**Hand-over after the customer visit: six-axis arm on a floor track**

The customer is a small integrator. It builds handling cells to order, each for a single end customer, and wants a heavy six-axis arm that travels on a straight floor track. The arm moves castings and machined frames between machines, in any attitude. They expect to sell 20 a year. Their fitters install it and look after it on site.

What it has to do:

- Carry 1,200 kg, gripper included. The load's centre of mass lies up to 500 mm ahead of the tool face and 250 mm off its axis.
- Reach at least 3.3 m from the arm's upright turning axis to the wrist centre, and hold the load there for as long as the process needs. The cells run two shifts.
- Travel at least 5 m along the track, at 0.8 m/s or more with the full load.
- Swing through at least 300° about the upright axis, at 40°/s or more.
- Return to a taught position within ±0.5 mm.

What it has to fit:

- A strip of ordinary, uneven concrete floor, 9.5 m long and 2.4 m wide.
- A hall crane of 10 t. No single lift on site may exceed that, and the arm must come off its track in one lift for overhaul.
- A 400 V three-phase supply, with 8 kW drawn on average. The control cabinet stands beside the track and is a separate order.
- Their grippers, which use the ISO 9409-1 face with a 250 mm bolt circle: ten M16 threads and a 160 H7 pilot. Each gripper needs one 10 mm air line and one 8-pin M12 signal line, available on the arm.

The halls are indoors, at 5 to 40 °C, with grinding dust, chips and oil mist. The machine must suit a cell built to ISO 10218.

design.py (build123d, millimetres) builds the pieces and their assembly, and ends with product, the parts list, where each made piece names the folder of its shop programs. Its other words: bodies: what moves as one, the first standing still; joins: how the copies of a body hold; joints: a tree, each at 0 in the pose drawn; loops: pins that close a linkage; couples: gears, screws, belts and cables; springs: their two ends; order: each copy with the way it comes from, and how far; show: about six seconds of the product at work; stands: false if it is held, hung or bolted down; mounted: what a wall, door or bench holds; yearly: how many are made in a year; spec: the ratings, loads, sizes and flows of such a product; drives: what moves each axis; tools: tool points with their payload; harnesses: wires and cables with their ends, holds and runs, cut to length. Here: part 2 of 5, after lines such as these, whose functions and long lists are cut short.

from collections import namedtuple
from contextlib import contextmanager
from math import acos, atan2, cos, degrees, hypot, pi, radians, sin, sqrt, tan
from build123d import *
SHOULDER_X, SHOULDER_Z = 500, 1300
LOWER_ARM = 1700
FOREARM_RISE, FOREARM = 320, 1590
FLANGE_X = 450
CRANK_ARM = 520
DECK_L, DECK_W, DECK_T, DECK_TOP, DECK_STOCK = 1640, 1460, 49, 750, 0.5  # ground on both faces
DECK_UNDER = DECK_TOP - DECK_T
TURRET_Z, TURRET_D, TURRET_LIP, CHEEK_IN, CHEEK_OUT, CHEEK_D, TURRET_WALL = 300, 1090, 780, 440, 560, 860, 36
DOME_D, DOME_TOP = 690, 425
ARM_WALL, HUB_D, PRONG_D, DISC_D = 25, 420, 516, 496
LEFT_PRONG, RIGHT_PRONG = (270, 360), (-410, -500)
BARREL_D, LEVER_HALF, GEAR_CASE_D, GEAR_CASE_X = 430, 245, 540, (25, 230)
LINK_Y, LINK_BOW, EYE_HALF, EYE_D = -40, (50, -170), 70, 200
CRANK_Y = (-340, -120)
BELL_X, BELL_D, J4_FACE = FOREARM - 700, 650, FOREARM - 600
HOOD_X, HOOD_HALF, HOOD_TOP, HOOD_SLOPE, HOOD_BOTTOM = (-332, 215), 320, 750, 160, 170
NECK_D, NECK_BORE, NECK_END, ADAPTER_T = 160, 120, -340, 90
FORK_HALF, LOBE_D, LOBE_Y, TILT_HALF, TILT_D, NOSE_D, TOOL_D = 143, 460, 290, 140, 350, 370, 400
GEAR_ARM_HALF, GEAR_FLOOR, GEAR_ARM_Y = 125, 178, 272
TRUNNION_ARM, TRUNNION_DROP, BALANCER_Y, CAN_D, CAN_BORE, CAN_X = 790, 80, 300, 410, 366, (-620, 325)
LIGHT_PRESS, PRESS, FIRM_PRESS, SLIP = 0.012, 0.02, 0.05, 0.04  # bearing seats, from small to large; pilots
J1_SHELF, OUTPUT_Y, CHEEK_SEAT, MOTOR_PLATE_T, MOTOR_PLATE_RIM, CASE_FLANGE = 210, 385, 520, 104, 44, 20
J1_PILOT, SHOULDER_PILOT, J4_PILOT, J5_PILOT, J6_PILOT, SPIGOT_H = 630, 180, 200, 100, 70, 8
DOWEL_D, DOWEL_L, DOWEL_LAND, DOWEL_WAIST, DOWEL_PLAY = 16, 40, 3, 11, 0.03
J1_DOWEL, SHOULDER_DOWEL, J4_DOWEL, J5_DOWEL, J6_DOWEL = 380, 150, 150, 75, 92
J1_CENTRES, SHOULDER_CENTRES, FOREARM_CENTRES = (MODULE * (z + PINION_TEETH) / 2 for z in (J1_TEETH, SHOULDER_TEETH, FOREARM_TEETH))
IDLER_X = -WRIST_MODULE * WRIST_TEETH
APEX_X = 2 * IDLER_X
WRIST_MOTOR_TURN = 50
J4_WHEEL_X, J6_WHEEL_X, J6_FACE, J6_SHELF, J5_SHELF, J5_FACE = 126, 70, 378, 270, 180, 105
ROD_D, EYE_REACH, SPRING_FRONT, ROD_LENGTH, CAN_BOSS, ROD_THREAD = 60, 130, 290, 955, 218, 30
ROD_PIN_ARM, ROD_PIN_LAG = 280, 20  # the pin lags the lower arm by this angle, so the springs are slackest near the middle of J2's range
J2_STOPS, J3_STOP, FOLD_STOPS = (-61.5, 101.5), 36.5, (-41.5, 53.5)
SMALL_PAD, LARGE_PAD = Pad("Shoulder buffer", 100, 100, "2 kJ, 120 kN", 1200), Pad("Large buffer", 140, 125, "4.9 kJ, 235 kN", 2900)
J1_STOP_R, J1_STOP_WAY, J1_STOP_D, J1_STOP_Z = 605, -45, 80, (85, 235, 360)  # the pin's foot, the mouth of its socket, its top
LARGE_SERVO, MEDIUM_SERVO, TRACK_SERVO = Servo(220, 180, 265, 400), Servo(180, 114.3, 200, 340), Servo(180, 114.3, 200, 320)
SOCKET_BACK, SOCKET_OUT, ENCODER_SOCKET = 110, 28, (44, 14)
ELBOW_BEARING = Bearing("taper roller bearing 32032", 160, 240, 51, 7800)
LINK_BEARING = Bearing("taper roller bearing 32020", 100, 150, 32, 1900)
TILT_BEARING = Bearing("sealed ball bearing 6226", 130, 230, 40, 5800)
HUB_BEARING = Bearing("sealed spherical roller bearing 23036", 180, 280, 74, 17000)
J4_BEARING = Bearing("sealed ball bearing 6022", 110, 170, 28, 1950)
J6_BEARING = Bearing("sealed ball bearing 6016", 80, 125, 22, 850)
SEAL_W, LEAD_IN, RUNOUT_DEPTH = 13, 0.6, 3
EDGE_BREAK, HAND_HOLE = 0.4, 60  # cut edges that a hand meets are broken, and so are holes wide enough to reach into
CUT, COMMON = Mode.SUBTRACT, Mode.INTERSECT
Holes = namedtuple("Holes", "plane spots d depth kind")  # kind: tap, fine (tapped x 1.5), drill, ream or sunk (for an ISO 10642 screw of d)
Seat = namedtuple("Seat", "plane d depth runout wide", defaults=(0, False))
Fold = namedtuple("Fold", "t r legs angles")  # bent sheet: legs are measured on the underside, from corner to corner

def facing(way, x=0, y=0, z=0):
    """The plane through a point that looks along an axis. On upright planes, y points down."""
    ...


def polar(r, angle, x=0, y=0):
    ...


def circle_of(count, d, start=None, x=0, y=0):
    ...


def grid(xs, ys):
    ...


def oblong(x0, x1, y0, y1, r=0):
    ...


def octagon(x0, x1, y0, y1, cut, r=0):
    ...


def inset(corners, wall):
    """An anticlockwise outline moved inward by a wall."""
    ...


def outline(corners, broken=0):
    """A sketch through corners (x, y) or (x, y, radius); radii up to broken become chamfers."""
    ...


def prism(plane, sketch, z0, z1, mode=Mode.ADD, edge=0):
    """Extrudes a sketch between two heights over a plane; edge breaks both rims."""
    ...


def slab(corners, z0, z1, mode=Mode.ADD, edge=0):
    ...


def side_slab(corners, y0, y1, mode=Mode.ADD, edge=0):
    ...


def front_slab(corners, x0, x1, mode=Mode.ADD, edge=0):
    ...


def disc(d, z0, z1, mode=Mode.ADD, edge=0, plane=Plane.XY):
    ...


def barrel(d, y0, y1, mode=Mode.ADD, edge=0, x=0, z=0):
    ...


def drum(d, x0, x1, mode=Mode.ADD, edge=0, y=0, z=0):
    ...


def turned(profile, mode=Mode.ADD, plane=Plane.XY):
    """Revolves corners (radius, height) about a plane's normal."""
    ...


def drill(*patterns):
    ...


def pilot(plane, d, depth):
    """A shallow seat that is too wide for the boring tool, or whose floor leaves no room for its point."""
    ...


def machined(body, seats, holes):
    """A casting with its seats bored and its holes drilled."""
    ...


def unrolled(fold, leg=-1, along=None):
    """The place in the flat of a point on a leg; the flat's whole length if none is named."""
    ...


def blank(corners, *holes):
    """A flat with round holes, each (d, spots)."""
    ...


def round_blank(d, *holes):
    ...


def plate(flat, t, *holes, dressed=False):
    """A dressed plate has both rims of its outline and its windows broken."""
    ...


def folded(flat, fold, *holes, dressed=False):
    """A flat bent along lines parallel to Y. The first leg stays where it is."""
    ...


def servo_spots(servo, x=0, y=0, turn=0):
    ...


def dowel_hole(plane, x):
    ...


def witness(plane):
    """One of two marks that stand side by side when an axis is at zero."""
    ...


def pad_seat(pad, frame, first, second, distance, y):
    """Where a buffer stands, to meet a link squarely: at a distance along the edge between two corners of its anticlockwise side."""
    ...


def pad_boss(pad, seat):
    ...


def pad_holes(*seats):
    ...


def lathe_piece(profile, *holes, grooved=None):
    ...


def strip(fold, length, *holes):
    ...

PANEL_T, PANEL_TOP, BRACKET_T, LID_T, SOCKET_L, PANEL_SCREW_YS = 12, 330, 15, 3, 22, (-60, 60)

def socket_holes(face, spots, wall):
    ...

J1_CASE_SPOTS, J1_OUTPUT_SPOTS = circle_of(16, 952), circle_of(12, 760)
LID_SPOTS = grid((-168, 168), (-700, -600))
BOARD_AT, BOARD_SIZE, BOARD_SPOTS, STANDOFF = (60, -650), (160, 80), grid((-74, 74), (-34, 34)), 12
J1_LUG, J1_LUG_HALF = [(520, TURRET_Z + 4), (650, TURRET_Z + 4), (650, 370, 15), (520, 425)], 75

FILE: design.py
ARM_SIDE = [(-195, -20), (195, -40), (500, 520, 60), (518, 830, 200), (515, 1050, 120), (330, 1560, 200), (200, 1840), (-60, 1840), (-150, 1480), (-40, 690, 300), (-110, 330, 300)]
CRANK_BOX = [(-760, -130, 30), (-CRANK_ARM, -150, 100), (-150, -290, 30), (-235, -60, 100), (-245, 20, 30), (-CRANK_ARM, 150, 100), (-760, 250, 30)]
LEVER_SIDE = [(-CRANK_ARM - 135, -110, 70), (0, -200), (0, 135), (-CRANK_ARM - 135, 135, 60)]
AT_SHOULDER, CRANK_PAD_Y, REAR_PAD_Y = Pos(SHOULDER_X, 0, SHOULDER_Z), -192, 98
FRONT_PADS = [pad_seat(SMALL_PAD, AT_SHOULDER * Rot(0, J2_STOPS[1], 0), *ARM_SIDE[1:3], 380, y) for y in (-130, 0, 130)]
REAR_PAD = pad_seat(LARGE_PAD, AT_SHOULDER * Rot(0, J2_STOPS[0], 0), *ARM_SIDE[-3:-1], 675, REAR_PAD_Y)
CRANK_PAD = pad_seat(LARGE_PAD, AT_SHOULDER * Rot(0, -J3_STOP, 0), *CRANK_BOX[:2], 100, CRANK_PAD_Y)
TRUNNION_X, TRUNNION_Z = SHOULDER_X - TRUNNION_ARM, SHOULDER_Z - TRUNNION_DROP
# The inner trunnion and the rear stop stand on a web that rises from the floor; with the rear wall, the left cheek and a cross web it makes a closed cell
FIN_Y, CROSS_WEB = (28, BALANCER_Y - CAN_BOSS - 2), oblong(-215, -190, TURRET_Z + 30, 930)
FIN_SIDE = [(-515, TURRET_Z + 30), (-130, TURRET_Z + 30), (-150, 1420), (-225, 1490), (-352, 1536), (-440, 1300), (-462, TURRET_LIP - 10), (-515, 420)]
TRUNNION_FACES = [facing("+Y", TRUNNION_X, CHEEK_OUT, TRUNNION_Z), facing("-Y", TRUNNION_X, FIN_Y[1] - 40, TRUNNION_Z)]
TUB_ROWS = [(410, -535, 535, 535, 520), (1410, -395, 1030, 1030, 60)]  # z, rear, front, half width, corner radius
CHEEK_SIDE = [(-600, 330), (1000, 330), (1000, 1000), (870, 1120), (SHOULDER_X, 1420), (TRUNNION_X - 95, TRUNNION_Z + 85, 90), (TRUNNION_X - 95, 900, 120), (-600, 640)]
SHOULDER_CASE_SPOTS, SHOULDER_OUTPUT_SPOTS = circle_of(20, 714), circle_of(30, 490, 186 - ROD_PIN_LAG)  # the balancer's pin stands between two screws
SMALL_PIN_SPOTS, TUBE_SPOTS = circle_of(3, 90, 90), circle_of(3, 168, 30)
TUBE_PILOT = 140  # centres the cable tube in the gear chamber's seal
MAST_SPOTS = [(180, 0), (235, 0)]
J1_NIPPLE, J1_VENT = (-200, -150), (230, -90)
CHEEK_FACES = [facing(way, SHOULDER_X, s * CHEEK_OUT, SHOULDER_Z) for way, s in (("+Y", 1), ("-Y", -1))]
TURRET_SEATS = [Seat(facing("-Z", z=TURRET_Z), 830, 0), pilot(facing("-Z", z=TURRET_Z), J1_PILOT, SPIGOT_H + 4),
                Seat(facing("+Z", z=DOME_TOP), 200, 0), Seat(facing("+Z", z=DOME_TOP), TUBE_PILOT, 40),
                *[Seat(facing("+Z", 0, J1_CENTRES, DOME_TOP), d, depth) for d, depth in ((306, 0), (LARGE_SERVO.pilot, 40))],
                *[seat for face in CHEEK_FACES for seat in (Seat(face, 804, 0), pilot(face, 660, 45))],
                *[Seat(face, d, depth) for face in TRUNNION_FACES for d, depth in ((132, 0), (ROD_D, 45))]]
CHEEK_PADS = [(40, 815), (400, 780)]
CHEEK_LUG, CHEEK_NOTCH = (Plane(AT_SHOULDER * Rot(0, lean, 0) * Pos(0, 0, CHEEK_D / 2 + rise)) for lean, rise in ((-25, 22), (105, 0)))
CHEEK_CABLE_HOLE, CHEEK_HOLE_D = (SHOULDER_X + 50, 810), 90  # passes an M40 plug beside the three other cables
LINING_Y, LINING_HOLES = CHEEK_IN + 4, [(*CHEEK_CABLE_HOLE, 110), (-150, 1080, 120), (50, 700, 120)]  # x, z, d: the cables' way and two core holes
TURRET_HOLES = [Holes(facing("-Z", z=TURRET_Z), J1_OUTPUT_SPOTS, 22, 42, "drill"),
                Holes(facing("+Z", z=DOME_TOP), servo_spots(LARGE_SERVO, 0, J1_CENTRES) + MAST_SPOTS, 12, 23, "tap"),
                Holes(facing("+Z", z=DOME_TOP), TUBE_SPOTS, 8, 16, "tap"), Holes(facing("+Z", z=DOME_TOP), [J1_NIPPLE], 8, 38, "tap"),
                Holes(facing("+Z", z=DOME_TOP), [J1_VENT], 12, 38, "fine"),
                *pad_holes(*FRONT_PADS, REAR_PAD, CRANK_PAD), dowel_hole(facing("-Z", z=TURRET_Z), J1_DOWEL), witness(facing("+X", TURRET_D / 2, 0, TURRET_Z + 14)),
                *[witness(facing("+Z", SHOULDER_X, y, SHOULDER_Z + CHEEK_D / 2)) for y in (OUTPUT_Y + 26, -CHEEK_IN - 12)],
                *[Holes(face, SHOULDER_CASE_SPOTS, 20, 46, "tap") for face in CHEEK_FACES], *[Holes(face, SMALL_PIN_SPOTS, 10, 22, "tap") for face in TRUNNION_FACES],
                Holes(CHEEK_LUG, grid([0], (-505, 505)), 24, 36, "tap"),  # for lifting eyes
                *[Holes(facing("+Y", x, CHEEK_OUT + 8, z), grid((-35, 0, 35), (-32, 32)), 12, 20, "tap") for x, z in CHEEK_PADS]]


def tub(wall=0):
    """The turret flares from its round floor to two flat cheeks; with a wall, this is the room inside."""
    with BuildPart() as part:
        loft([Plane.XY.offset(z) * outline(oblong(rear + wall, front - wall, wall - half, half - wall, r - wall)) for z, rear, front, half, r in TUB_ROWS], ruled=True)
        if wall:
            side_slab(inset(CHEEK_SIDE, wall), -CHEEK_SEAT, CHEEK_SEAT, COMMON)
        else:
            side_slab(CHEEK_SIDE, -CHEEK_OUT, CHEEK_OUT, COMMON)
    return part.part


def cross_web():
    with BuildPart() as part:
        add(tub())
        side_slab(CROSS_WEB, FIN_Y[0], CHEEK_OUT, COMMON)
    return part.part


def cheek_lining():
    """An inner wall and a ring round the reducer close the right cheek into a box, which bears the rear link's offset pull"""
    face, back, bore = -LINING_Y, -LINING_Y - ARM_WALL, CHEEK_D - 2 * TURRET_WALL
    with BuildPart() as part:
        add(tub(10))
        disc(TURRET_D - 60, TURRET_Z + 20, 430)
        slab(oblong(-700, 1100, back, face), TURRET_Z, 1900, COMMON)
        barrel(bore + 2 * ARM_WALL, face, -CHEEK_SEAT, x=SHOULDER_X, z=SHOULDER_Z)
        barrel(bore, face, -CHEEK_SEAT, CUT, x=SHOULDER_X, z=SHOULDER_Z)
        for x, z, d in LINING_HOLES:
            barrel(d, face, back, CUT, x=x, z=z)
    return part.part


def turret_body():
    floor = TURRET_Z + 40
    with BuildPart() as part:
        add(tub(-14))
        slab(oblong(-700, 0, -CHEEK_IN, CHEEK_IN), 420, 570, COMMON)  # raised band across the back
        add(tub())
        disc(TURRET_D, TURRET_Z, 430, edge=6)
        prism(Plane.XZ.rotated((0, 0, J1_STOP_WAY + 180)), outline(J1_LUG), -J1_LUG_HALF, J1_LUG_HALF)
        prism(Plane.XY.rotated((0, 0, J1_STOP_WAY + 180)), outline(oblong(548, 612, -40, 40, 12)), TURRET_Z, 420, CUT)
        for side in (1, -1):
            barrel(CHEEK_D, side * (CHEEK_IN - 20), side * CHEEK_OUT, edge=10, x=SHOULDER_X, z=SHOULDER_Z)
            prism(CHEEK_LUG, outline(oblong(-60, 60, side * (CHEEK_IN + 25), side * (CHEEK_OUT - 15), 12)), -40, 0)
        add(tub(TURRET_WALL), mode=CUT)
        disc(TURRET_D - 100, floor, 440, CUT, edge=12)
        barrel(CHEEK_D - 2 * TURRET_WALL, -CHEEK_SEAT, CHEEK_SEAT, CUT, x=SHOULDER_X, z=SHOULDER_Z)
        front_slab(oblong(-CHEEK_IN, CHEEK_IN, TURRET_LIP, 1900, 40), -700, 1100, CUT)  # the fork
        turned(oblong(CHEEK_D / 2 - TURRET_WALL, CHEEK_D / 2, OUTPUT_Y + 14, CHEEK_IN + 5), plane=facing("+Y", SHOULDER_X, 0, SHOULDER_Z))
        add(cheek_lining())
        prism(CHEEK_NOTCH, outline(oblong(-45, 45, -CHEEK_IN - 40, CHEEK_IN + 40, 10)), -60, 30, CUT)
        side_slab([(-700, 960), (20, 960), (130, 1300), (130, 1480), (-700, 1480)], 300, CHEEK_SEAT, CUT)  # room for the balancer
        front_slab(oblong(CRANK_Y[0] - 60, CRANK_Y[1] + 20, floor + 6, 1200, 20), -700, -250, CUT)  # room for the counterweight
        prism(FRONT_PADS[1], outline([(-400, -56), (400, -56), (400, -25), (200, 56, 60), (-200, 56, 60), (-400, -25)]), -40, 0)  # the lower arm lands on this ledge's buffers
        prism(FRONT_PADS[1], outline(oblong(-190, 190, -54, 54, 40)), 0, 30, CUT)
        for y in (-130, 0, 130):
            side_slab([(600, 808), (395, 335), (520, 335), (520, 420), (690, 750)], y - 15, y + 15)
        disc(DOME_D, floor - 10, DOME_TOP, edge=4)  # J1 gear chamber
        side_slab(FIN_SIDE, *FIN_Y)
        add(cross_web())
        loft([REAR_PAD.offset(z) * outline(oblong(FIN_Y[0] - REAR_PAD_Y, y - REAR_PAD_Y, -LARGE_PAD.d / 2, LARGE_PAD.d / 2))
              for z, y in ((0, FIN_Y[0] + LARGE_PAD.d), (-30, FIN_Y[0] + LARGE_PAD.d), (-190, FIN_Y[1]))], ruled=True)
        prism(REAR_PAD, outline(oblong(FIN_Y[1] - REAR_PAD_Y, 100, -38, 38)), -200, -42, CUT)
        disc(142, 0, 20, CUT, plane=TRUNNION_FACES[1])  # the rear link passes the pin's sunk head
        pad_boss(LARGE_PAD, CRANK_PAD)
        side_slab([(20, floor), (345, floor), (345, 400), (160, 705), (48, 636)], CRANK_PAD_Y - 25, CRANK_PAD_Y + 25)
        disc(DOME_D - 70, TURRET_Z - 20, DOME_TOP - 35, CUT, edge=3)
        for x, z in CHEEK_PADS:
            side_slab(oblong(x - 62, x + 62, z - 58, z + 58, 10), CHEEK_OUT - 5, CHEEK_OUT + 8)
        for side in (1, -1):
            barrel(CHEEK_HOLE_D, side * 480, side * 600, CUT, x=CHEEK_CABLE_HOLE[0], z=CHEEK_CABLE_HOLE[1])
    return part.part


def make_turret():
    return machined(turret_body(), TURRET_SEATS, TURRET_HOLES)


SHOULDER_MOTOR_XS, SHOULDER_NIPPLE, SHOULDER_VENT, O_RING_FLOOR = (SHOULDER_CENTRES, -SHOULDER_CENTRES), (0, -200), (0, 200), CASE_FLANGE + 4
MOTOR_PLATE_SEATS = [Seat(facing("-Z", z=1), 804, 0), pilot(facing("-Z", z=1), 760, CASE_FLANGE - 1), pilot(facing("-Z", z=CASE_FLANGE), 660, O_RING_FLOOR - CASE_FLANGE),
                     Seat(facing("+Z", z=MOTOR_PLATE_T), 560, 0),
                     *[Seat(facing("+Z", x, 0, MOTOR_PLATE_T), LARGE_SERVO.pilot, 38) for x in SHOULDER_MOTOR_XS]]
MOTOR_PLATE_HOLES = [Holes(facing("+Z", z=MOTOR_PLATE_RIM), SHOULDER_CASE_SPOTS, 22, 26, "drill"), Holes(facing("+Z", z=MOTOR_PLATE_T), [SHOULDER_NIPPLE], 8, 38, "tap"),
                     Holes(facing("+Z", z=MOTOR_PLATE_T), [SHOULDER_VENT], 12, 38, "fine"),
                     *[Holes(facing("+Z", z=MOTOR_PLATE_T), servo_spots(LARGE_SERVO, x), 12, 23, "tap") for x in SHOULDER_MOTOR_XS]]


def motor_plate_body():
    with BuildPart() as part:
        turned([(302, 1), (400, 1), (398, MOTOR_PLATE_RIM, 6), (337, MOTOR_PLATE_RIM), (334, 64, 8), (306, 66, 4), (303, 84, 8), (278, 86, 4), (275, MOTOR_PLATE_T, 6),
                (0, MOTOR_PLATE_T), (0, MOTOR_PLATE_T - 34), (245, MOTOR_PLATE_T - 34, 20), (300, 32, 8)])
    return part.part


def make_motor_plate():
    return machined(motor_plate_body(), MOTOR_PLATE_SEATS, MOTOR_PLATE_HOLES)


# ======== Lower arm, crank and rear link ========

ARM_FRONT = [(-240, -300), (LEFT_PRONG[1], -300), (LEFT_PRONG[1], 2000), (LEFT_PRONG[0], 2000), (LEFT_PRONG[0], 1440), (220, 1390), (-280, 1390),
             (RIGHT_PRONG[0], 1460), (RIGHT_PRONG[0], 2000), (RIGHT_PRONG[1], 2000), (RIGHT_PRONG[1], 1430), (-610, 1050, 120), (-610, 820, 80), (-240, 500, 60)]
LEFT_RIB = [(-10, 470), (-170, 520, 70), (-320, 1470, 120), (-210, 1660), (-10, 1660)]
RIGHT_RIB = [(-10, 750), (-400, 870, 60), (-500, 1620, 60), (-210, 1720), (-10, 1720)]
HUB_END, OUTPUT_DISC, PRONG_WEB, ROD_LUG = -240, 50, 50, (226, 266)
HUB_BOSS_END, HUB_PIN_D = HUB_END + HUB_BEARING.width + 10, 200
ELBOW_PIN_SPOTS, ELBOW_DISC_SPOTS = circle_of(8, 215), circle_of(4, 472)
PIN_FACES = [facing("+Y", 0, LEFT_PRONG[0] + PRONG_WEB, LOWER_ARM), facing("-Y", 0, RIGHT_PRONG[0] - PRONG_WEB, LOWER_ARM)]
DISC_FACES = [facing("+Y", 0, LEFT_PRONG[1], LOWER_ARM), facing("-Y", 0, RIGHT_PRONG[1], LOWER_ARM)]
ROD_PIN_FACE = Plane(Rot(0, -ROD_PIN_LAG, 0) * facing("-Y", -ROD_PIN_ARM, ROD_LUG[0]).location)
HATCH_FACE = Plane((-84, -125, 1006), x_dir=(0, 1, 0), z_dir=(-790, 0, -110))  # on the rear wall
HATCH_SPOTS = grid((-115, 115), (-155, 0, 155))
POCKET_FACE = Plane((416, 0, 1120), x_dir=(0, 1, 0), z_dir=(400, 0, 120))
ARM_WAIST = (700, 28)  # the left side draws in toward the shoulder: from this radius, by this much
ARM_BOSS = facing("+Y", 60, LEFT_PRONG[1] - 6, 490)
ARM_CABLE_Y, ARM_BRIDGES = 20, [(85, 330), (95, 1240)]  # cable tie bars inside
LEVER_PADS = [pad_seat(SMALL_PAD, Pos(0, 0, LOWER_ARM) * Rot(0, -FOLD_STOPS[1], 0), *LEVER_SIDE[:2], 290, LINK_Y + y) for y in (-180, 180)]
LOWER_ARM_SEATS = [Seat(facing("+Y", y=OUTPUT_Y), 570, 0), Seat(facing("+Y", y=OUTPUT_Y), SHOULDER_PILOT, OUTPUT_DISC + 2),
                   Seat(facing("-Y", y=HUB_END), HUB_BEARING.outside - FIRM_PRESS, HUB_BEARING.width, 6),
                   Seat(ROD_PIN_FACE, 132, 0), Seat(ROD_PIN_FACE, 60, 164), *[Seat(face, d, depth) for face in PIN_FACES for d, depth in ((270, 0), (170, 54))]]
LOWER_ARM_HOLES = [Holes(facing("+Y", y=OUTPUT_Y), SHOULDER_OUTPUT_SPOTS, 20, 34, "tap"), Holes(ROD_PIN_FACE, SMALL_PIN_SPOTS, 10, 22, "tap"),
                   *[Holes(face, ELBOW_PIN_SPOTS, 16, 30, "tap") for face in PIN_FACES], *[Holes(face, ELBOW_DISC_SPOTS, 6, 14, "tap") for face in DISC_FACES],
                   Holes(facing("+Y", 62, LEFT_PRONG[1], 1220), circle_of(4, 150, 15), 16, 30, "tap"), Holes(HATCH_FACE, HATCH_SPOTS, 6, 14, "tap"),
                   Holes(POCKET_FACE.offset(12), grid((-30, 30), (-30, 30)), 16, 20, "tap"), Holes(ARM_BOSS, [(0, 0)], 20, 22, "tap"), *pad_holes(*LEVER_PADS),
                   dowel_hole(facing("+Y", y=OUTPUT_Y), SHOULDER_DOWEL), witness(facing("+Z", 0, OUTPUT_Y - 7, 410))]


def arm_shell(wall=0):
    """The lower arm's box, with the pocket and the notch in front that the forearm folds into; with a wall, the room inside."""
    notch = lambda z, back, half, mouth: Plane.XY.offset(z) * outline(
        [(back - wall, -half - wall / 2), (back + 190, -mouth - 2 * wall), (back + 190, mouth + 2 * wall), (back - wall, half + wall / 2)])
    with BuildPart() as part:
        side_slab(inset(ARM_SIDE, wall) if wall else ARM_SIDE, -700, 500)
        front_slab(inset(ARM_FRONT, wall) if wall else ARM_FRONT, -400, 700, COMMON)
        loft([notch(640 - wall, 520, 12, 150), notch(1040 + wall, 395, 50, 360)], ruled=True, mode=CUT)
        loft([notch(1040 - wall, 440, 150, 400), notch(1440, 320, 150, 400), notch(1500, 400, 150, 400)], ruled=True, mode=CUT)
        side = LEFT_PRONG[1] - wall
        turned([(395 - 3 * wall, side), (425, side - ARM_WAIST[1]), (ARM_WAIST[0], side), (ARM_WAIST[0], 400), (395 - 3 * wall, 400)], CUT, facing("+Y"))
        side_slab([(-250, 1030 - 1.6 * wall), (120, 1510 - 1.6 * wall), (-250, 1510)], LINK_Y - LEVER_HALF - 10 - wall, LINK_Y + LEVER_HALF + 10 + wall, CUT)  # for the elbow's lever
    return part.part


def arm_room():
    with BuildPart() as part:
        add(arm_shell(ARM_WALL))
        barrel(HUB_D - 2 * ARM_WALL, HUB_END + ARM_WALL, OUTPUT_Y - OUTPUT_DISC)
        barrel(PRONG_D - 16, -700, 500, CUT, z=LOWER_ARM)
        barrel(HUB_D - 80, HUB_END, HUB_BOSS_END, CUT)
        for seat in LEVER_PADS:
            disc(SMALL_PAD.d + 74, -46, SMALL_PAD.height, CUT, plane=seat)
        slab([(-100, -700), (30, -700), (30, 50, 60), (130, 150), (130, 400), (-100, 400)], 788, 828, CUT)  # these leave ribs behind the stops' landings
        side_slab([(375, 266), (391, 296), (242, 377), (226, 347)], -700, 500, CUT)
        for (x, z), way in zip(ARM_BRIDGES, (1, -1)):
            barrel(28, -700, 500, CUT, x=x, z=z + way * 55)
            disc(22, -way * 25, way * 55, CUT, plane=facing("+Z", x, ARM_CABLE_Y, z))
    return part.part


def lower_arm_body():
    with BuildPart() as part:
        add(arm_shell())
        barrel(HUB_D, HUB_END, OUTPUT_Y - 10)
        turned([(0, OUTPUT_Y - OUTPUT_DISC), (330, OUTPUT_Y - OUTPUT_DISC, 40), (410, OUTPUT_Y - 25, 15), (410, OUTPUT_Y), (0, OUTPUT_Y)], plane=facing("+Y"))
        for prong in (LEFT_PRONG, RIGHT_PRONG):
            barrel(PRONG_D, *prong, z=LOWER_ARM)
        prism(ROD_PIN_FACE, outline([(120 - ROD_PIN_ARM, -150), (120 - ROD_PIN_ARM, 150), (72, 60, 70), (72, -60, 70)]), ROD_LUG[0] - ROD_LUG[1], 0)  # balancer lug
        side_slab(LEFT_RIB, LEFT_PRONG[1] - 45, LEFT_PRONG[1] - 10, edge=8)
        side_slab(RIGHT_RIB, RIGHT_PRONG[1] + 10, RIGHT_PRONG[1] + 45, edge=8)
        for x, y in grid((-30, 30), (-30, 30)):
            disc(46, -5, 12, plane=Plane(POCKET_FACE.location * Pos(x, y)))
        disc(64, -26, 0, edge=6, plane=ARM_BOSS)
        add(arm_room(), mode=CUT)
        for seat in LEVER_PADS:
            disc(SMALL_PAD.d + 24, 0, SMALL_PAD.height, CUT, plane=seat)
        for face in PIN_FACES:
            disc(PRONG_D - 70, 0, 60, CUT, edge=8, plane=face)
        barrel(264, HUB_END - 5, HUB_BOSS_END, CUT)
        prism(HATCH_FACE, outline(oblong(-90, 90, -132, 132, 40)), -40, 10, CUT)
        front_slab(oblong(ARM_CABLE_Y - 70, ARM_CABLE_Y + 70, -300, 60, 30), -300, 150, CUT)  # cable slot round the hub
        front_slab(oblong(ARM_CABLE_Y - 70, ARM_CABLE_Y + 70, -300, 10, 30), 100, 300, CUT)
        slab([(-60, -100, 30), (200, -100, 50), (200, 90, 50), (90, 90, 40), (50, 48, 40), (-60, 48, 25)], 1290, 1400, CUT)
    return part.part


def make_lower_arm():
    return machined(lower_arm_body(), LOWER_ARM_SEATS, LOWER_ARM_HOLES)


CRANK_WALL, CRANK_HAUNCH = 32, [(-620, 180), (-560, -130), (-170, -315, 80), (60, -270), (60, 270)]
WEIGHT_RIM = [(-765, 252), (-1090, 440, 40), (-1310, 440, 30), (-1400, 130, 60), (-1310, -115, 30), (-765, -130)]
WEIGHT_POCKET = [(-765, 20), (-1130, 20, 20), (-1130, 365, 20), (-1085, 365, 20), (-765, 180)]
WEIGHT_T, WEIGHT_SPOTS = 200, [(-1240, 360), (-1290, 130), (-1240, -55), (-1050, -55), (-930, -55)]
WEB_Y = CRANK_Y[1] - WEIGHT_T
WEIGHT_FACE = Plane.XZ.offset(45 - WEB_Y)
CRANK_PIN_FACE, LINK_PIN_SPOTS = facing("-Y", -CRANK_ARM, CRANK_Y[0]), circle_of(6, 146)
ARM_PAD = pad_seat(LARGE_PAD, Rot(0, FOLD_STOPS[0], 0), *ARM_SIDE[-2:], 180, CRANK_PAD_Y)
CRANK_SEATS = [Seat(facing("-Y", y=-OUTPUT_Y), 570, 0), Seat(facing("-Y", y=-OUTPUT_Y), SHOULDER_PILOT, 44), Seat(facing("+Y", y=HUB_END - 5), HUB_PIN_D, 100, 7),
               Seat(CRANK_PIN_FACE, 184, 0), Seat(CRANK_PIN_FACE, 110, 265)]

CRANK_HOLES = [Holes(facing("-Y", y=-OUTPUT_Y), SHOULDER_OUTPUT_SPOTS, 20, 34, "tap"), Holes(CRANK_PIN_FACE, LINK_PIN_SPOTS, 12, 24, "tap"),
               Holes(WEIGHT_FACE, WEIGHT_SPOTS, 22, 48, "drill"), *pad_holes(ARM_PAD), dowel_hole(facing("-Y", y=-OUTPUT_Y), SHOULDER_DOWEL),
               witness(facing("+Z", 0, 14 - OUTPUT_Y, 365))]


def crank_body():
    """The box flares to its root and runs on round the hub as a closed haunch, which leads the rear link's offset pull into the whole bolt circle"""
    back, lid = OUTPUT_DISC - OUTPUT_Y, HUB_END - 10
    with BuildPart() as part:
        barrel(730, -OUTPUT_Y, back, edge=8)
        side_slab(CRANK_HAUNCH, CRANK_Y[0], lid)
        side_slab([(-415, -195, 20), (-200, -295), (-200, 230), (-415, 200, 20)], 20 - OUTPUT_Y, CRANK_Y[0] + 2)
        side_slab([(-385, 174, 20), (-385, 0), (-300, -200), (-165, -278, 50), (90, -228), (90, 238)], back, lid - CRANK_WALL, CUT)  # cored from the front
        side_slab([(-510, 158, 5), (-510, 0), (-340, 0), (-340, 174)], CRANK_Y[0] + 28, lid - CRANK_WALL, CUT)
        side_slab(CRANK_BOX, *CRANK_Y, edge=10)
        pad_boss(LARGE_PAD, ARM_PAD)
        side_slab([(-720, 215), (-440, 100), (-485, 228), (-533, 308)], CRANK_PAD_Y - 14, CRANK_PAD_Y + 42)
        side_slab([(-680, 208), *WEIGHT_RIM[:-1], (-680, -122)], WEB_Y - 45, WEB_Y)
        side_slab(inset(CRANK_BOX, CRANK_WALL), CRANK_Y[0] + CRANK_WALL, CRANK_Y[1] - CRANK_WALL, CUT)
        side_slab([(-390, -150, 20), (-206, -227, 8), (-272, -65), (-282, -4, 8), (-390, 46, 20)], CRANK_Y[0] + 16, CRANK_Y[0] + CRANK_WALL, CUT)
        barrel(260, 10 - OUTPUT_Y, HUB_END - 5)
        barrel(180, CRANK_Y[0] + 5, CRANK_Y[1] - 5, x=-CRANK_ARM)
        barrel(100, CRANK_Y[0], CRANK_Y[1], CUT, x=-CRANK_ARM)
        barrel(SHOULDER_PILOT - 10, -OUTPUT_Y, HUB_END, CUT)
        drum(120, -780, -700, CUT, y=-225, z=70)  # core holes, away from the load
        barrel(50, CRANK_Y[1] - 40, CRANK_Y[1], CUT, x=-255, z=-180)
    return part.part


def make_crank():
    return machined(crank_body(), CRANK_SEATS, CRANK_HOLES)


WEIGHT_HOLES = [Holes(facing("+Z", z=WEIGHT_T), WEIGHT_SPOTS, 20, 40, "tap")]


def counterweight_flat():
    return outline(WEIGHT_RIM + WEIGHT_POCKET)


def make_counterweight():
    return plate(counterweight_flat(), WEIGHT_T, *WEIGHT_HOLES, dressed=True)


EYE_FACES = [facing(way, 0, LINK_Y + s * EYE_HALF, z) for z in (0, LOWER_ARM) for way, s in (("+Y", 1), ("-Y", -1))]
REAR_LINK_SEATS = [Seat(face, *size) for face in EYE_FACES for size in ((EYE_D + 2, 0), (LINK_BEARING.outside - PRESS, LINK_BEARING.width + SEAL_W, 5))]
EYE_NIPPLE = facing("-Z", 0, LINK_Y, -EYE_D / 2)  # feeds the room between the lower eye's bearings; the upper eye is fed through its pins
REAR_LINK_HOLES = [Holes(facing("-X", LINK_BOW[1] - 4, LINK_Y, LOWER_ARM / 2), grid((-22, 22), (-30, 30)), 12, 18, "tap"), Holes(EYE_NIPPLE, [(0, 0)], 8, 36, "tap")]


def bow(wall=0):
    """The rear link from the side: two arcs from pin to pin; with a wall, the room inside."""
    end = EYE_D / 2 - 10 - wall
    with BuildSketch() as sketch:
        with BuildLine():
            ThreePointArc((end, 0), (LINK_BOW[0] - wall, LOWER_ARM / 2), (end, LOWER_ARM))
            ThreePointArc((-end, 0), (LINK_BOW[1] + wall, LOWER_ARM / 2), (-end, LOWER_ARM))
            for z in (0, LOWER_ARM):
                Line((end, z), (-end, z))
        make_face()
        if wall:
            add(outline(oblong(-300, 300, EYE_D / 2, LOWER_ARM - EYE_D / 2)), mode=COMMON)
    return sketch.sketch


def rear_link_body():
    half = EYE_HALF - 8
    with BuildPart() as part:
        prism(Plane.XZ.offset(-LINK_Y), bow(), -half, half, edge=14)
        front_slab(oblong(LINK_Y - 42, LINK_Y + 42, LOWER_ARM / 2 - 52, LOWER_ARM / 2 + 52, 12), LINK_BOW[1] - 4, LINK_BOW[1] + 10)  # pad for a lifting eye
        prism(Plane.XZ.offset(-LINK_Y), bow(ARM_WALL), ARM_WALL - half, half - ARM_WALL, CUT)
        for z in (0, LOWER_ARM):
            barrel(EYE_D, LINK_Y - EYE_HALF, LINK_Y + EYE_HALF, z=z)
            barrel(136, LINK_Y - EYE_HALF, LINK_Y + EYE_HALF, CUT, z=z)
        for k in (1, 2, 3):
            drum(60, 0, 120, CUT, y=LINK_Y, z=k * LOWER_ARM / 4)  # core holes
    return part.part


def make_rear_link():
    return machined(rear_link_body(), REAR_LINK_SEATS, REAR_LINK_HOLES)


CAP_SPOTS, BAND_TRACK = circle_of(12, CAN_D - 20), 400
CAN_SEATS = [Seat(facing("-X", CAN_X[0]), CAN_D + 4, 0), Seat(facing("-X", CAN_X[0]), CAN_BORE + 0.1, BAND_TRACK + 5), Seat(facing("+X", CAN_X[1]), 70, 64),
             *[Seat(facing(way, y=y), d, depth) for way, y in (("+Y", CAN_BOSS), ("-Y", -CAN_BOSS)) for d, depth in ((124, 0), (70, 60))]]
CAN_HOLES = [Holes(facing("-X", CAN_X[0]), CAP_SPOTS, 12, 28, "tap")]


def balancer_can_body():
    with BuildPart() as part:
        turned([(0, CAN_X[0]), (CAN_D / 2, CAN_X[0]), (CAN_D / 2, CAN_X[1], 40), (0, CAN_X[1])], plane=facing("+X"))
        drum(CAN_D + 10, CAN_X[0] + 4, CAN_X[0] + 70, edge=6)
        barrel(120, -CAN_BOSS, CAN_BOSS)
        turned([(0, CAN_X[0]), (CAN_BORE / 2 - 5, CAN_X[0]), (CAN_BORE / 2 - 5, CAN_X[0] + BAND_TRACK), (CAN_BORE / 2 + 2, CAN_X[0] + BAND_TRACK), (CAN_BORE / 2 + 2, SPRING_FRONT, 4),
                (65, SPRING_FRONT), (58, CAN_X[1] - 60), (0, CAN_X[1] - 60)], CUT, facing("+X"))
    return part.part


def make_balancer_can():
    return machined(balancer_can_body(), CAN_SEATS, CAN_HOLES)


# ======== Elbow and forearm ========

BARREL_Y = (RIGHT_PRONG[0] + 5, LEFT_PRONG[0] - 5)
BARREL_FACES = [facing("+Y", y=BARREL_Y[1]), facing("-Y", y=BARREL_Y[0])]
LEVER_FACES = [facing("+Y", -CRANK_ARM, LINK_Y + LEVER_HALF), facing("-Y", -CRANK_ARM, LINK_Y - LEVER_HALF)]
MOTOR_FACE, FOREARM_FACE = facing("-X", GEAR_CASE_X[0], 0, FOREARM_RISE), facing("+X", GEAR_CASE_X[1], 0, FOREARM_RISE)
WRIST_MOTOR_WAYS = (-90 + WRIST_MOTOR_TURN, -90 - WRIST_MOTOR_TURN)  # J4 on the left, J6 on the right
FOREARM_SPOTS, FOREARM_DOWELS, NECK_SPOTS = circle_of(16, 505), circle_of(2, 505, 0), circle_of(8, 142)
HOOD_SPOTS, ELBOW_BRIDGE, ELBOW_NIPPLE = grid([160], (-70, 70)), (-20, 29, 40), facing("+Z", 100, 0, FOREARM_RISE + GEAR_CASE_D / 2 + 4)
ELBOW_VENT = facing("-Y", 100, -GEAR_CASE_D / 2 - 4, FOREARM_RISE)
ELBOW_SIDE, ELBOW_SIDE_Y = [(-170, 110), (110, 160), (110, 360), (-110, 360, 20), (-190, 290, 20)], (238, 258)
# Two webs hold the inner ends of the link pins' bosses, close each side of the lever into a box, and run on through the barrel to the gear case
WEB_HALF = 100
LEVER_WEBS = [(LINK_Y + s * WEB_HALF, LINK_Y + s * (WEB_HALF + ARM_WALL)) for s in (-1, 1)]
ELBOW_PAD = facing("+Y", 95, GEAR_CASE_D / 2 + 8, FOREARM_RISE + 15)
TOOL_PANEL, TOOL_SPOTS = facing("-Y", -125, -ELBOW_SIDE_Y[1], 270), {"air": (0, -25), "tool": (0, 25)}  # the gripper's sockets
ELBOW_SEATS = [Seat(FOREARM_FACE, GEAR_CASE_D + 4, 0), Seat(MOTOR_FACE, NECK_D + 2, 0), Seat(MOTOR_FACE, J6_BEARING.outside + SLIP, 40),
               *[Seat(Plane(MOTOR_FACE.location * Pos(*polar(FOREARM_CENTRES, way))), d, depth) for way in WRIST_MOTOR_WAYS for d, depth in ((240, 0), (MEDIUM_SERVO.pilot, 36))],
               *[Seat(face, ELBOW_BEARING.outside - FIRM_PRESS, ELBOW_BEARING.width + SEAL_W, 8) for face in BARREL_FACES],
               *[Seat(face, d, depth) for face in LEVER_FACES for d, depth in ((184, 0), (110, LEVER_HALF - EYE_HALF))]]
ELBOW_HOLES = [Holes(FOREARM_FACE, FOREARM_SPOTS, 16, 30, "tap"), Holes(FOREARM_FACE, FOREARM_DOWELS, DOWEL_D, DOWEL_L / 2, "ream"), Holes(MOTOR_FACE, NECK_SPOTS, 9, 37, "drill"),
               *[Holes(MOTOR_FACE, servo_spots(MEDIUM_SERVO, *polar(FOREARM_CENTRES, way), way), 12, 23, "tap") for way in WRIST_MOTOR_WAYS],
               Holes(facing("+Z", z=HOOD_TOP - 3), HOOD_SPOTS, 6, 14, "tap"), Holes(ELBOW_NIPPLE, [(0, 0)], 8, 43, "tap"), Holes(ELBOW_VENT, [(0, 0)], 12, 40, "fine"),
               *[Holes(face, LINK_PIN_SPOTS, 12, 24, "tap") for face in LEVER_FACES], Holes(ELBOW_PAD, grid((-32, 0, 32), [0]), 12, 18, "tap"),
               *socket_holes(TOOL_PANEL, TOOL_SPOTS, ELBOW_SIDE_Y[1] - ELBOW_SIDE_Y[0])]


def elbow_room():
    with BuildPart() as part:
        barrel(BARREL_D - 2 * ARM_WALL, BARREL_Y[0] + 30, BARREL_Y[1] - 30, edge=8)
        side_slab(inset(LEVER_SIDE, ARM_WALL), LINK_Y + 30 - LEVER_HALF, LINK_Y + LEVER_HALF - 30)
        for face in BARREL_FACES:
            disc(300, -80, 0, CUT, plane=face)
        for face in LEVER_FACES:
            disc(176, EYE_HALF + 5 - LEVER_HALF, 0, CUT, plane=face)
        for web in LEVER_WEBS:
            side_slab(oblong(-700, BARREL_D, -BARREL_D, BARREL_D), *web, CUT)
            barrel(150, *web, x=-30, z=-40)  # core hole
    return part.part


def elbow_housing_body():
    with BuildPart() as part:
        barrel(BARREL_D, *BARREL_Y, edge=10)
        side_slab(LEVER_SIDE, LINK_Y - LEVER_HALF, LINK_Y + LEVER_HALF, edge=10)
        for s in (1, -1):
            side_slab(ELBOW_SIDE, s * ELBOW_SIDE_Y[0], s * ELBOW_SIDE_Y[1])
        add(elbow_room(), mode=CUT)
        slab(oblong(-310, GEAR_CASE_X[0] - 4, LINK_Y - WEB_HALF, LINK_Y + WEB_HALF, 30), 60, 300, CUT)  # cable window under the hood
        side_slab([(300, -300), (300, -20), (-380, -20, 30), (-440, -92, 30), (-590, -92), (-590, -300)], -60, LINK_Y + WEB_HALF, CUT)  # cable slot
        slab(oblong(-380, 60, LINK_Y - WEB_HALF, LINK_Y + WEB_HALF, 30), -300, 0, CUT)  # a hand reaches the cable tie between the webs
        front_slab(oblong(LINK_Y - EYE_HALF - 3, LINK_Y + EYE_HALF + 3, -300, 40, 12), -CRANK_ARM - 150, -225, CUT)  # the rear link swings in this slot
        front_slab(oblong(LINK_Y - 150, LINK_Y + 150, -30, 70, 15), -CRANK_ARM - 150, -CRANK_ARM - 95, CUT)  # service opening
        drum(GEAR_CASE_D, *GEAR_CASE_X, z=FOREARM_RISE)
        for way in WRIST_MOTOR_WAYS:
            prism(Plane(MOTOR_FACE.location * Rot(0, 0, way)), outline(oblong(90, FOREARM_CENTRES + 92, -92, 92, 20)), -35, 0)
        front_slab([(-255, 370), (255, 370), (285, 580, 120), (125, HOOD_TOP - 3, 30), (-125, HOOD_TOP - 3, 30), (-285, 580, 120)], 142, 178)  # lifting web, which carries the hood
        prism(ELBOW_PAD, outline(oblong(-55, 55, -32, 32, 10)), -30, 0)
        drum(60, 130, 190, CUT, z=660)
        for boss in (ELBOW_NIPPLE, ELBOW_VENT):
            disc(30, -20, 0, plane=boss)
        drum(GEAR_CASE_D - 64, GEAR_CASE_X[0] + 35, GEAR_CASE_X[1] + 10, CUT, z=FOREARM_RISE)
        x, y, z = ELBOW_BRIDGE
        barrel(28, y, LEVER_WEBS[1][1], x=x, z=z + 45)  # cable tie bar on the left web
        disc(22, -20, 45, plane=facing("+Z", x, y, z))
        for face in BARREL_FACES:  # a cast wall shuts each bearing's grease in
            turned([(0, -60), (150, -60), (150, -80), (130, -84), (20, -150), (0, -150)], plane=face)
            turned([(0, 5), (108, 5), (108, -72), (8, -132), (0, -132)], CUT, face)
        barrel(100, LINK_Y - LEVER_HALF, LINK_Y + LEVER_HALF, CUT, x=-CRANK_ARM)
    return part.part


def make_elbow_housing():
    return machined(elbow_housing_body(), ELBOW_SEATS, ELBOW_HOLES)


BELL_SPOTS, J4_OUTPUT_SPOTS = circle_of(20, 572), circle_of(12, 400)
FOREARM_SEATS = [Seat(facing("-Z", z=GEAR_CASE_X[1]), GEAR_CASE_D + 4, 0), Seat(facing("-Z", z=GEAR_CASE_X[1]), J4_BEARING.outside + SLIP, 42),
                 Seat(facing("+Z", z=BELL_X), BELL_D + 4, 0), pilot(facing("+Z", z=BELL_X), 520, 12)]
# A round and a diamond dowel locate the forearm. They are driven home in the elbow housing, and the floors of these holes keep them there
FOREARM_HOLES = [Holes(facing("-Z", z=GEAR_CASE_X[1]), FOREARM_SPOTS, 17.5, 37, "drill"), Holes(facing("-Z", z=GEAR_CASE_X[1]), FOREARM_DOWELS, DOWEL_D, DOWEL_L / 2 + 0.3, "ream"),
                 Holes(facing("+Z", z=BELL_X), BELL_SPOTS, 12, 30, "tap")]


def forearm_body():
    """Along Z, with heights counted from the elbow."""
    start = GEAR_CASE_X[1]
    with BuildPart() as part:
        turned([(76, start), (GEAR_CASE_D / 2, start), (GEAR_CASE_D / 2, start + 35, 5), (208, start + 35, 12), (203, 335, 18), (160, 350, 25), (160, BELL_X - 135, 50),
                (295, BELL_X - 62, 40), (BELL_D / 2, BELL_X - 32, 20), (BELL_D / 2, BELL_X), (252, BELL_X), (252, BELL_X - 50, 15), (128, BELL_X - 118, 70),
                (128, 325, 20), (172, 305, 10), (172, start + 38, 10), (76, start + 38)])
    return part.part


def make_forearm():
    return machined(forearm_body(), FOREARM_SEATS, FOREARM_HOLES)


BELL_RING_FACE = 55
BELL_RING_SEATS = [Seat(facing("-Z", z=1), BELL_D + 4, 0), pilot(facing("-Z", z=1), 621, 29)]
BELL_RING_HOLES = [Holes(facing("+Z", z=BELL_RING_FACE), BELL_SPOTS, 12, 28, "sunk")]


def bell_ring_body():
    with BuildPart() as part:
        turned([(262, 1), (BELL_D / 2, 1), (BELL_D / 2 - 1, 35, 20), (306, BELL_RING_FACE, 8), (271, BELL_RING_FACE), (269, 92, 3), (262, 92)])
    return part.part


def make_bell_ring():
    return machined(bell_ring_body(), BELL_RING_SEATS, BELL_RING_HOLES)


HOOD_SIDE = HOOD_TOP - HOOD_SLOPE - HOOD_BOTTOM
HOOD_FOLD = Fold(3, 6, [HOOD_SIDE, HOOD_SLOPE * sqrt(2), 2 * (HOOD_HALF - HOOD_SLOPE), HOOD_SLOPE * sqrt(2), HOOD_SIDE], [45] * 4)


def hood_flat():
    side = [(0, HOOD_X[0]), (0, -220, 10), (HOOD_SIDE - 70, 90, 10), (HOOD_SIDE - 40, HOOD_X[1])]
    spots = [(unrolled(HOOD_FOLD) / 2 + y, x) for x, y in HOOD_SPOTS]
    return blank(side + [(unrolled(HOOD_FOLD) - s, *rest) for s, *rest in side[::-1]], (6.6, spots))


def make_hood():
    return folded(hood_flat(), HOOD_FOLD, dressed=True)


HOOD_BACK_T, HOOD_BACK_SPOTS = HOOD_X[0] - NECK_END, grid((-170, 170), [-150])
HOOD_BACK_HOLES = [Holes(facing("+Z", z=HOOD_BACK_T), [(x, FOREARM_RISE - y) for x, y in HOOD_BACK_SPOTS], 8, 12, "tap")]


def hood_back_flat():
    half = [(NECK_D / 2 + 2, FOREARM_RISE + NECK_D / 2 + 2, NECK_D / 2), (NECK_D / 2 + 2, HOOD_BOTTOM), (HOOD_HALF, HOOD_BOTTOM),
            (HOOD_HALF, HOOD_TOP - HOOD_SLOPE, 9), (HOOD_HALF - HOOD_SLOPE, HOOD_TOP, 9)]
    return outline(half + [(-y, *rest) for y, *rest in half[::-1]])


def make_hood_back():
    return plate(hood_back_flat(), HOOD_BACK_T, *HOOD_BACK_HOLES, dressed=True)


ADAPTER_RIM = octagon(-250, 250, -340, 180, 140, 12)
ADAPTER_CABLE_HOLE, ADAPTER_FLOOR, ADAPTER_PILOT = (0, LARGE_SERVO.side / 2 + SOCKET_OUT, 64), 45, LARGE_SERVO.pilot + 0.15
ADAPTER_HOLES = [Holes(facing("+Z", z=ADAPTER_FLOOR), NECK_SPOTS, 9, ADAPTER_FLOOR + 1, "drill"), Holes(facing("+Z", z=ADAPTER_T), servo_spots(LARGE_SERVO), 12, 24, "tap"),
                 Holes(facing("+Z", z=ADAPTER_T), HOOD_BACK_SPOTS, 9, ADAPTER_T + 1, "drill")]


def make_motor_adapter():
    with BuildPart() as part:
        slab(ADAPTER_RIM, 0, ADAPTER_T, edge=2 * EDGE_BREAK)
        disc(NECK_BORE, 0, ADAPTER_T, CUT)
        disc(ADAPTER_PILOT, ADAPTER_FLOOR, ADAPTER_T, CUT)
        disc(ADAPTER_CABLE_HOLE[2], 0, ADAPTER_T, CUT, plane=facing("+Z", *ADAPTER_CABLE_HOLE[:2]))
        drill(*ADAPTER_HOLES)
    return part.part


# ======== Wrist ========

WRIST_BACK = J4_FACE - FOREARM
WRIST_NOSE = [(-700, -400), (-471, -400), (-240, 0, 60), (-471, 400), (-700, 400)]  # clears the tilting housing at 120 degrees
# A waisted web blends the left lobe into the neck and carries J5's torque; this is its upper edge, which the tilting housing's nose clears
LOBE_WEB = [polar(LOBE_D / 2 - 1, 125), (-240, GEAR_ARM_HALF, 80), (-335, 160, 40), (-400, GEAR_ARM_HALF - 5)]
GEAR_ARM = oblong(APEX_X - GEAR_ARM_HALF, GEAR_ARM_HALF, -GEAR_ARM_HALF, GEAR_ARM_HALF, GEAR_ARM_HALF - 5)
CARTRIDGE_FACES = [facing("-Y", x, -GEAR_FLOOR) for x in (APEX_X, 0)]
REAR_SEAT = APEX_X - GEAR_FLOOR
NECK_NIPPLE, NECK_VENT = facing("-Z", -535, 0, -250), facing("+Z", -535, 0, 250)
TILT_NIPPLE, TILT_VENT = facing("-Z", 60, 0, -TILT_D / 2), facing("+Z", 60, 0, TILT_D / 2)
CARTRIDGE_SPOTS, J5_CASE_SPOTS, J5_OUTPUT_SPOTS, ROUND_COVER_SPOTS = circle_of(4, 156), circle_of(24, 420), circle_of(14, 220), circle_of(6, 420)
J5_CASE_PILOT, J5_OUTPUT_D = 380, 290
GEAR_COVER_SPOTS = grid((0, -IDLER_X, -APEX_X), (-112, 112)) + [(-112, 0), (112 - APEX_X, 0)]
WRIST_BODY_SEATS = [Seat(facing("-X", WRIST_BACK), 504, 0), pilot(facing("-X", WRIST_BACK), J4_PILOT, REAR_SEAT - WRIST_BACK), Seat(facing("-X", REAR_SEAT), 130, 86),
                    Seat(facing("+Y", y=J5_SHELF), LOBE_D + 2, 0), Seat(facing("+Y", y=J5_SHELF), J5_CASE_PILOT + SLIP, 40),
                    Seat(facing("-Y", IDLER_X, -GEAR_ARM_Y), 620, 0), Seat(facing("-Y", IDLER_X, -GEAR_FLOOR), 60, 0), Seat(facing("-Y", IDLER_X, -GEAR_FLOOR), 40, 38),
                    *[Seat(face, d, depth) for face in CARTRIDGE_FACES for d, depth in ((184, 0), (130, 38))]]
WRIST_BODY_HOLES = [Holes(facing("-X", WRIST_BACK), J4_OUTPUT_SPOTS, 16, 28, "tap"), Holes(facing("+Y", y=J5_SHELF), J5_CASE_SPOTS, 12, 27, "tap"),
                    Holes(facing("-Y", y=-GEAR_ARM_Y), GEAR_COVER_SPOTS, 8, 18, "tap"),
                    *[Holes(face, CARTRIDGE_SPOTS, 8, 16, "tap") for face in [*CARTRIDGE_FACES, facing("-X", REAR_SEAT)]],
                    Holes(NECK_NIPPLE, [(0, 0)], 8, 32, "tap"), Holes(NECK_VENT, [(0, 0)], 12, 32, "fine"), dowel_hole(facing("-X", WRIST_BACK), -J4_DOWEL),
                    witness(facing("+Z", WRIST_BACK + 12, 0, 250)), witness(facing("+Z", 0, FORK_HALF + 12, LOBE_D / 2))]


def wrist_neck(wall=0):
    """The wrist's round neck with the arm to its left lobe; with a wall, the room inside."""
    with BuildPart() as part:
        if wall:
            turned([(0, WRIST_BACK + 42), (222, WRIST_BACK + 42, 8), (222, -510, 8), (194, -490, 8), (190, -200), (0, -200)], plane=facing("+X"))
        else:
            turned([(0, WRIST_BACK), (250, WRIST_BACK), (250, -490, 8), (230, -482), (230, -425, 5), (222, -420), (222, -408), (226, -404), (218, -200), (0, -200)], plane=facing("+X"))
        side_slab(inset(WRIST_NOSE, wall) if wall else WRIST_NOSE, -300, 300, COMMON)
        front_slab(oblong(FORK_HALF + wall, 240 - wall, wall - GEAR_ARM_HALF, GEAR_ARM_HALF - wall, 35 - wall), -400 + wall, -LOBE_D / 2 - 6 - wall if wall else -150)
    return part.part


def wrist_body_body():
    with BuildPart() as part:
        add(wrist_neck())
        side_slab(LOBE_WEB + [(x, -z, *rest) for x, z, *rest in LOBE_WEB[::-1]], FORK_HALF, J5_SHELF)
        add(wrist_neck(ARM_WALL), mode=CUT)
        drum(180, WRIST_BACK + 10, APEX_X - 95)  # bearing boss
        drum(J4_PILOT + 50, WRIST_BACK + 10, REAR_SEAT + 30)
        barrel(LOBE_D, FORK_HALF, J5_SHELF)  # the J5 reducer's case makes the rest of this lobe
        barrel(LOBE_D + 12, J5_SHELF, LOBE_Y, CUT, edge=8)
        side_slab(GEAR_ARM, -FORK_HALF, -GEAR_ARM_Y)
        slab(oblong(-470, -110, 4 - GEAR_ARM_Y, -198, 14), 60, 178)  # twin ribs along the gear arm
        slab(oblong(-445, -135, 26 - GEAR_ARM_Y, -220, 8), 145, 180, CUT)
        side_slab(inset(GEAR_ARM, 26), -GEAR_FLOOR, -GEAR_ARM_Y, CUT)
    return part.part


def make_wrist_body():
    return machined(wrist_body_body(), WRIST_BODY_SEATS, WRIST_BODY_HOLES)


J6_CASE_SPOTS, J6_OUTPUT_SPOTS = circle_of(12, 302), circle_of(10, 120)
TILT_BOSS_END = TILT_BEARING.width + 8 - TILT_HALF
TILT_SEATS = [Seat(facing("+Y", y=J5_FACE), J5_OUTPUT_D + 2, 0), Seat(facing("+Y", y=J5_FACE), J5_PILOT, 40),
              Seat(facing("-Y", y=-TILT_HALF), TILT_BEARING.outside - PRESS, TILT_BEARING.width, 5),
              pilot(facing("+X", J6_FACE - 4), 336, J6_FACE - 4 - J6_SHELF), pilot(facing("+X", J6_SHELF), 270, 12)]
TILT_HOLES = [Holes(facing("+Y", y=J5_FACE), J5_OUTPUT_SPOTS, 20, 42, "tap"), Holes(facing("+X", J6_SHELF), J6_CASE_SPOTS, 12, 23, "tap"),
              Holes(TILT_NIPPLE, [(0, 0)], 8, 29, "tap"), Holes(TILT_VENT, [(0, 0)], 12, 29, "fine"), dowel_hole(facing("+Y", y=J5_FACE), J5_DOWEL),
              witness(facing("+Z", 0, TILT_HALF - 16, TILT_D / 2)), witness(facing("+Z", J6_FACE - 16, 0, NOSE_D / 2 - 2))]


def tilt_hub(wall=0):
    with BuildPart() as part:
        r, half = TILT_D / 2 - wall, TILT_HALF - 1.6 * wall
        side_slab([(-r, -r, r - 2), (240, -r), (240, r), (-r, r, r - 2)], -half, J5_FACE - 36 if wall else half - 3, edge=12)
        turned([(0, -200), (260, -200), (260, 90), (NOSE_D / 2 - 6 - wall, 215), (NOSE_D / 2 - 6 - wall, 240 - wall / 2), (0, 240 - wall / 2)], COMMON, facing("+X"))
    return part.part


def tilt_housing_body():
    with BuildPart() as part:
        add(tilt_hub())
        turned([(0, 235), (NOSE_D / 2, 235, 5), (NOSE_D / 2, 285), (NOSE_D / 2 + 8, 292), (NOSE_D / 2 + 8, 335), (NOSE_D / 2 - 2, 345), (NOSE_D / 2 - 2, J6_FACE - 4),
                (165, J6_FACE - 4), (165, J6_SHELF), (0, J6_SHELF)], plane=facing("+X"))
        add(tilt_hub(ARM_WALL), mode=CUT)
        drum(190, 200, J6_SHELF, CUT)
        barrel(80, 60, J5_FACE, CUT)
        barrel(J5_OUTPUT_D + 12, J5_FACE, TILT_HALF, CUT)  # the J5 reducer's output is sunk in
        barrel(TILT_BEARING.outside + 40, 10 - TILT_HALF, TILT_BOSS_END)  # the tilt bearing's boss
        barrel(TILT_BEARING.outside - 18, -TILT_HALF, TILT_BOSS_END, CUT)
    return part.part


def make_tilt_housing():
    return machined(tilt_housing_body(), TILT_SEATS, TILT_HOLES)


COVER_T, COVER_NIPPLE, COVER_VENT = 12, (-IDLER_X / 2, 80), (-1.5 * IDLER_X, -80)
ROUND_COVER_HOLES = [Holes(facing("+Z", z=COVER_T), ROUND_COVER_SPOTS, 8, 14, "sunk")]
GEAR_COVER_HOLES = [Holes(facing("+Z", z=COVER_T), GEAR_COVER_SPOTS, 8, 14, "sunk"), Holes(facing("+Z", z=COVER_T), [COVER_NIPPLE], 8, 16, "tap"),
                    Holes(facing("+Z", z=COVER_T), [COVER_VENT], 12, 16, "fine")]


def round_cover_flat():
    return round_blank(LOBE_D - 8)


def make_round_cover():
    return plate(round_cover_flat(), COVER_T, *ROUND_COVER_HOLES, dressed=True)


def gear_cover_flat():
    return outline([(-x, *rest) for x, *rest in GEAR_ARM])


def make_gear_cover():
    return plate(gear_cover_flat(), COVER_T, *GEAR_COVER_HOLES, dressed=True)


# The tool face follows ISO 9409-1-250, with M16 threads: a pilot of 160 H7, ten threads on a circle of 250 and a dowel hole
TOOL_T, TOOL_FLOOR = FLANGE_X - J6_FACE, 40
TOOL_FLANGE = ((0, NOSE_D - 20, 14, TOOL_D, TOOL_T), (0, J6_PILOT, TOOL_FLOOR, 160, TOOL_T))
TOOL_FLANGE_HOLES = [Holes(facing("+Z", z=TOOL_FLOOR), J6_OUTPUT_SPOTS, 22, 44, "drill"), Holes(facing("+Z", z=TOOL_T), circle_of(10, 250), 16, 28, "tap"),
                     Holes(facing("+Z", z=TOOL_T), [(125, 0)], 12, 16, "ream"), dowel_hole(facing("-Z"), J6_DOWEL), witness(facing("-Y", 0, -TOOL_D / 2, 26))]


def make_tool_flange():
    return lathe_piece(TOOL_FLANGE, *TOOL_FLANGE_HOLES)


# ======== Small covers ========

def elbow_disc_flat():
    return round_blank(DISC_D, (6.6, ELBOW_DISC_SPOTS))


def make_elbow_disc():
    return plate(elbow_disc_flat(), LID_T, dressed=True)


def arm_hatch_flat():
    return blank(oblong(-132, 132, -172, 172, 20), (6.6, HATCH_SPOTS))


def make_arm_hatch():
    return plate(arm_hatch_flat(), LID_T)


def battery_lid_flat():
    return blank(oblong(-180, 180, -725, -542, 15), (6.6, LID_SPOTS))


def make_battery_lid():
    return plate(battery_lid_flat(), LID_T, dressed=True)


BOARD_T, HEADER_Y, HEADER_PITCH = 1.6, -22, 3
HEADERS = {"J2": (-42, 12), "J4": (0, 9), "J3": (42, 12)}  # the middle of each, and its pins in a row


def make_battery_board():  # feeds the arm's absolute encoders and backs them up
    x, y = BOARD_SIZE
    return plate(blank(oblong(-x / 2, x / 2, -y / 2, y / 2), (3.2, BOARD_SPOTS)), BOARD_T)


# ======== Cable way through J1 ========

CABLE_TUBE, TUBE_FLANGE_T, MAST_FOLD = (TUBE_PILOT - 0.2, 7.9, 315), 10, Fold(8, 10, [130, 200, 195], [60, 30])
# The harness hangs straight on the axis between two ties 1.2 m apart, so 165 degrees twist it by 138 a metre; its thickest cables bear 144
MAST_START, MAST_TIE, TWIST_LENGTH = 260, DOME_TOP + 325, 1200
LOOP_Z, LOOP_X, HANGER_T = DECK_TOP + MAST_TIE - TWIST_LENGTH, -210, 10


def make_cable_tube():
    """Ground from tube of 140 x 8 and hard-chromed, since the gear chamber's seal runs on it."""
    d, wall, length = CABLE_TUBE
    return plate(round_blank(d, (d - 2 * wall, [(0, 0)])), length)


def tube_flange_flat():
    return round_blank(196, (CABLE_TUBE[0] + 0.4, [(0, 0)]), (9, TUBE_SPOTS))


def make_tube_flange():
    return plate(tube_flange_flat(), TUBE_FLANGE_T)


def cable_mast_flat():
    return strip(MAST_FOLD, 40, (13.5, [(MAST_START - x, 0) for x, _ in MAST_SPOTS]))


def make_cable_mast():
    return folded(cable_mast_flat(), MAST_FOLD)


def loop_hanger_flat():
    low, high = LOOP_Z - 75, LOOP_Z - 30
    fingers = [corner for x in (0, LOOP_X) for corner in ((x + 18, high, 8), (x + 18, LOOP_Z + 25, 8), (x - 18, LOOP_Z + 25, 8), (x - 18, high, 8))]
    return outline([(LOOP_X - 18, low, 8), (300, low, 60), (300, DECK_UNDER), (220, DECK_UNDER), (220, high, 60), *fingers[:-1]])


def make_loop_hanger():
    return plate(loop_hanger_flat(), HANGER_T)


# ======== Pivots and balancer ========

def stub_pin(bearing, reach, flange, t):
    """A flanged pin whose shoulder runs in the seal and bears on the inner ring. It slides into the ring, so no press loads the rollers, and its screws set the preload."""
    return ((-reach - SEAL_W - bearing.width, bearing.bore - SLIP, -reach - SEAL_W, bearing.bore + 10 - SLIP, 0, flange, t),)


def pin_holes(pin, spots, d, greased=True):
    """Screw holes, two jacking threads between them, and a grease way along the axis."""
    (tip, *_, t), r = pin[0], hypot(*spots[0])
    head = facing("+Z", z=t)
    return [Holes(head, spots, d, t + 1, "drill"), Holes(head, circle_of(2, 2 * r, 0), 12, t + 4, "tap"),
            *[Holes(facing("-Z", z=tip), [(0, 0)], 22, t - tip - 20, "drill"), Holes(head, [(0, 0)], 8, 20, "tap")] * greased]


ELBOW_PIN, LINK_PIN = stub_pin(ELBOW_BEARING, PRONG_WEB + 5, 260, 20), stub_pin(LINK_BEARING, LEVER_HALF - EYE_HALF, 180, 16)
PIN_END = EYE_HALF - SEAL_W
CRANK_PIN = ((CRANK_Y[0] - LINK_Y - PIN_END, LINK_BEARING.bore - SLIP, CRANK_Y[0] - LINK_Y + PIN_END, 110 - SLIP, 0, 180, 16),)
PIN_CAP, CAP_SCREW_SPOTS = ((0, 110 - SLIP, 16),), circle_of(3, 60, 0)
TRUNNION_PIN, ROD_PIN = ((-77, ROD_D - SLIP, 0, 128, 12),), ((-147, ROD_D - SLIP, 0, 128, 12),)
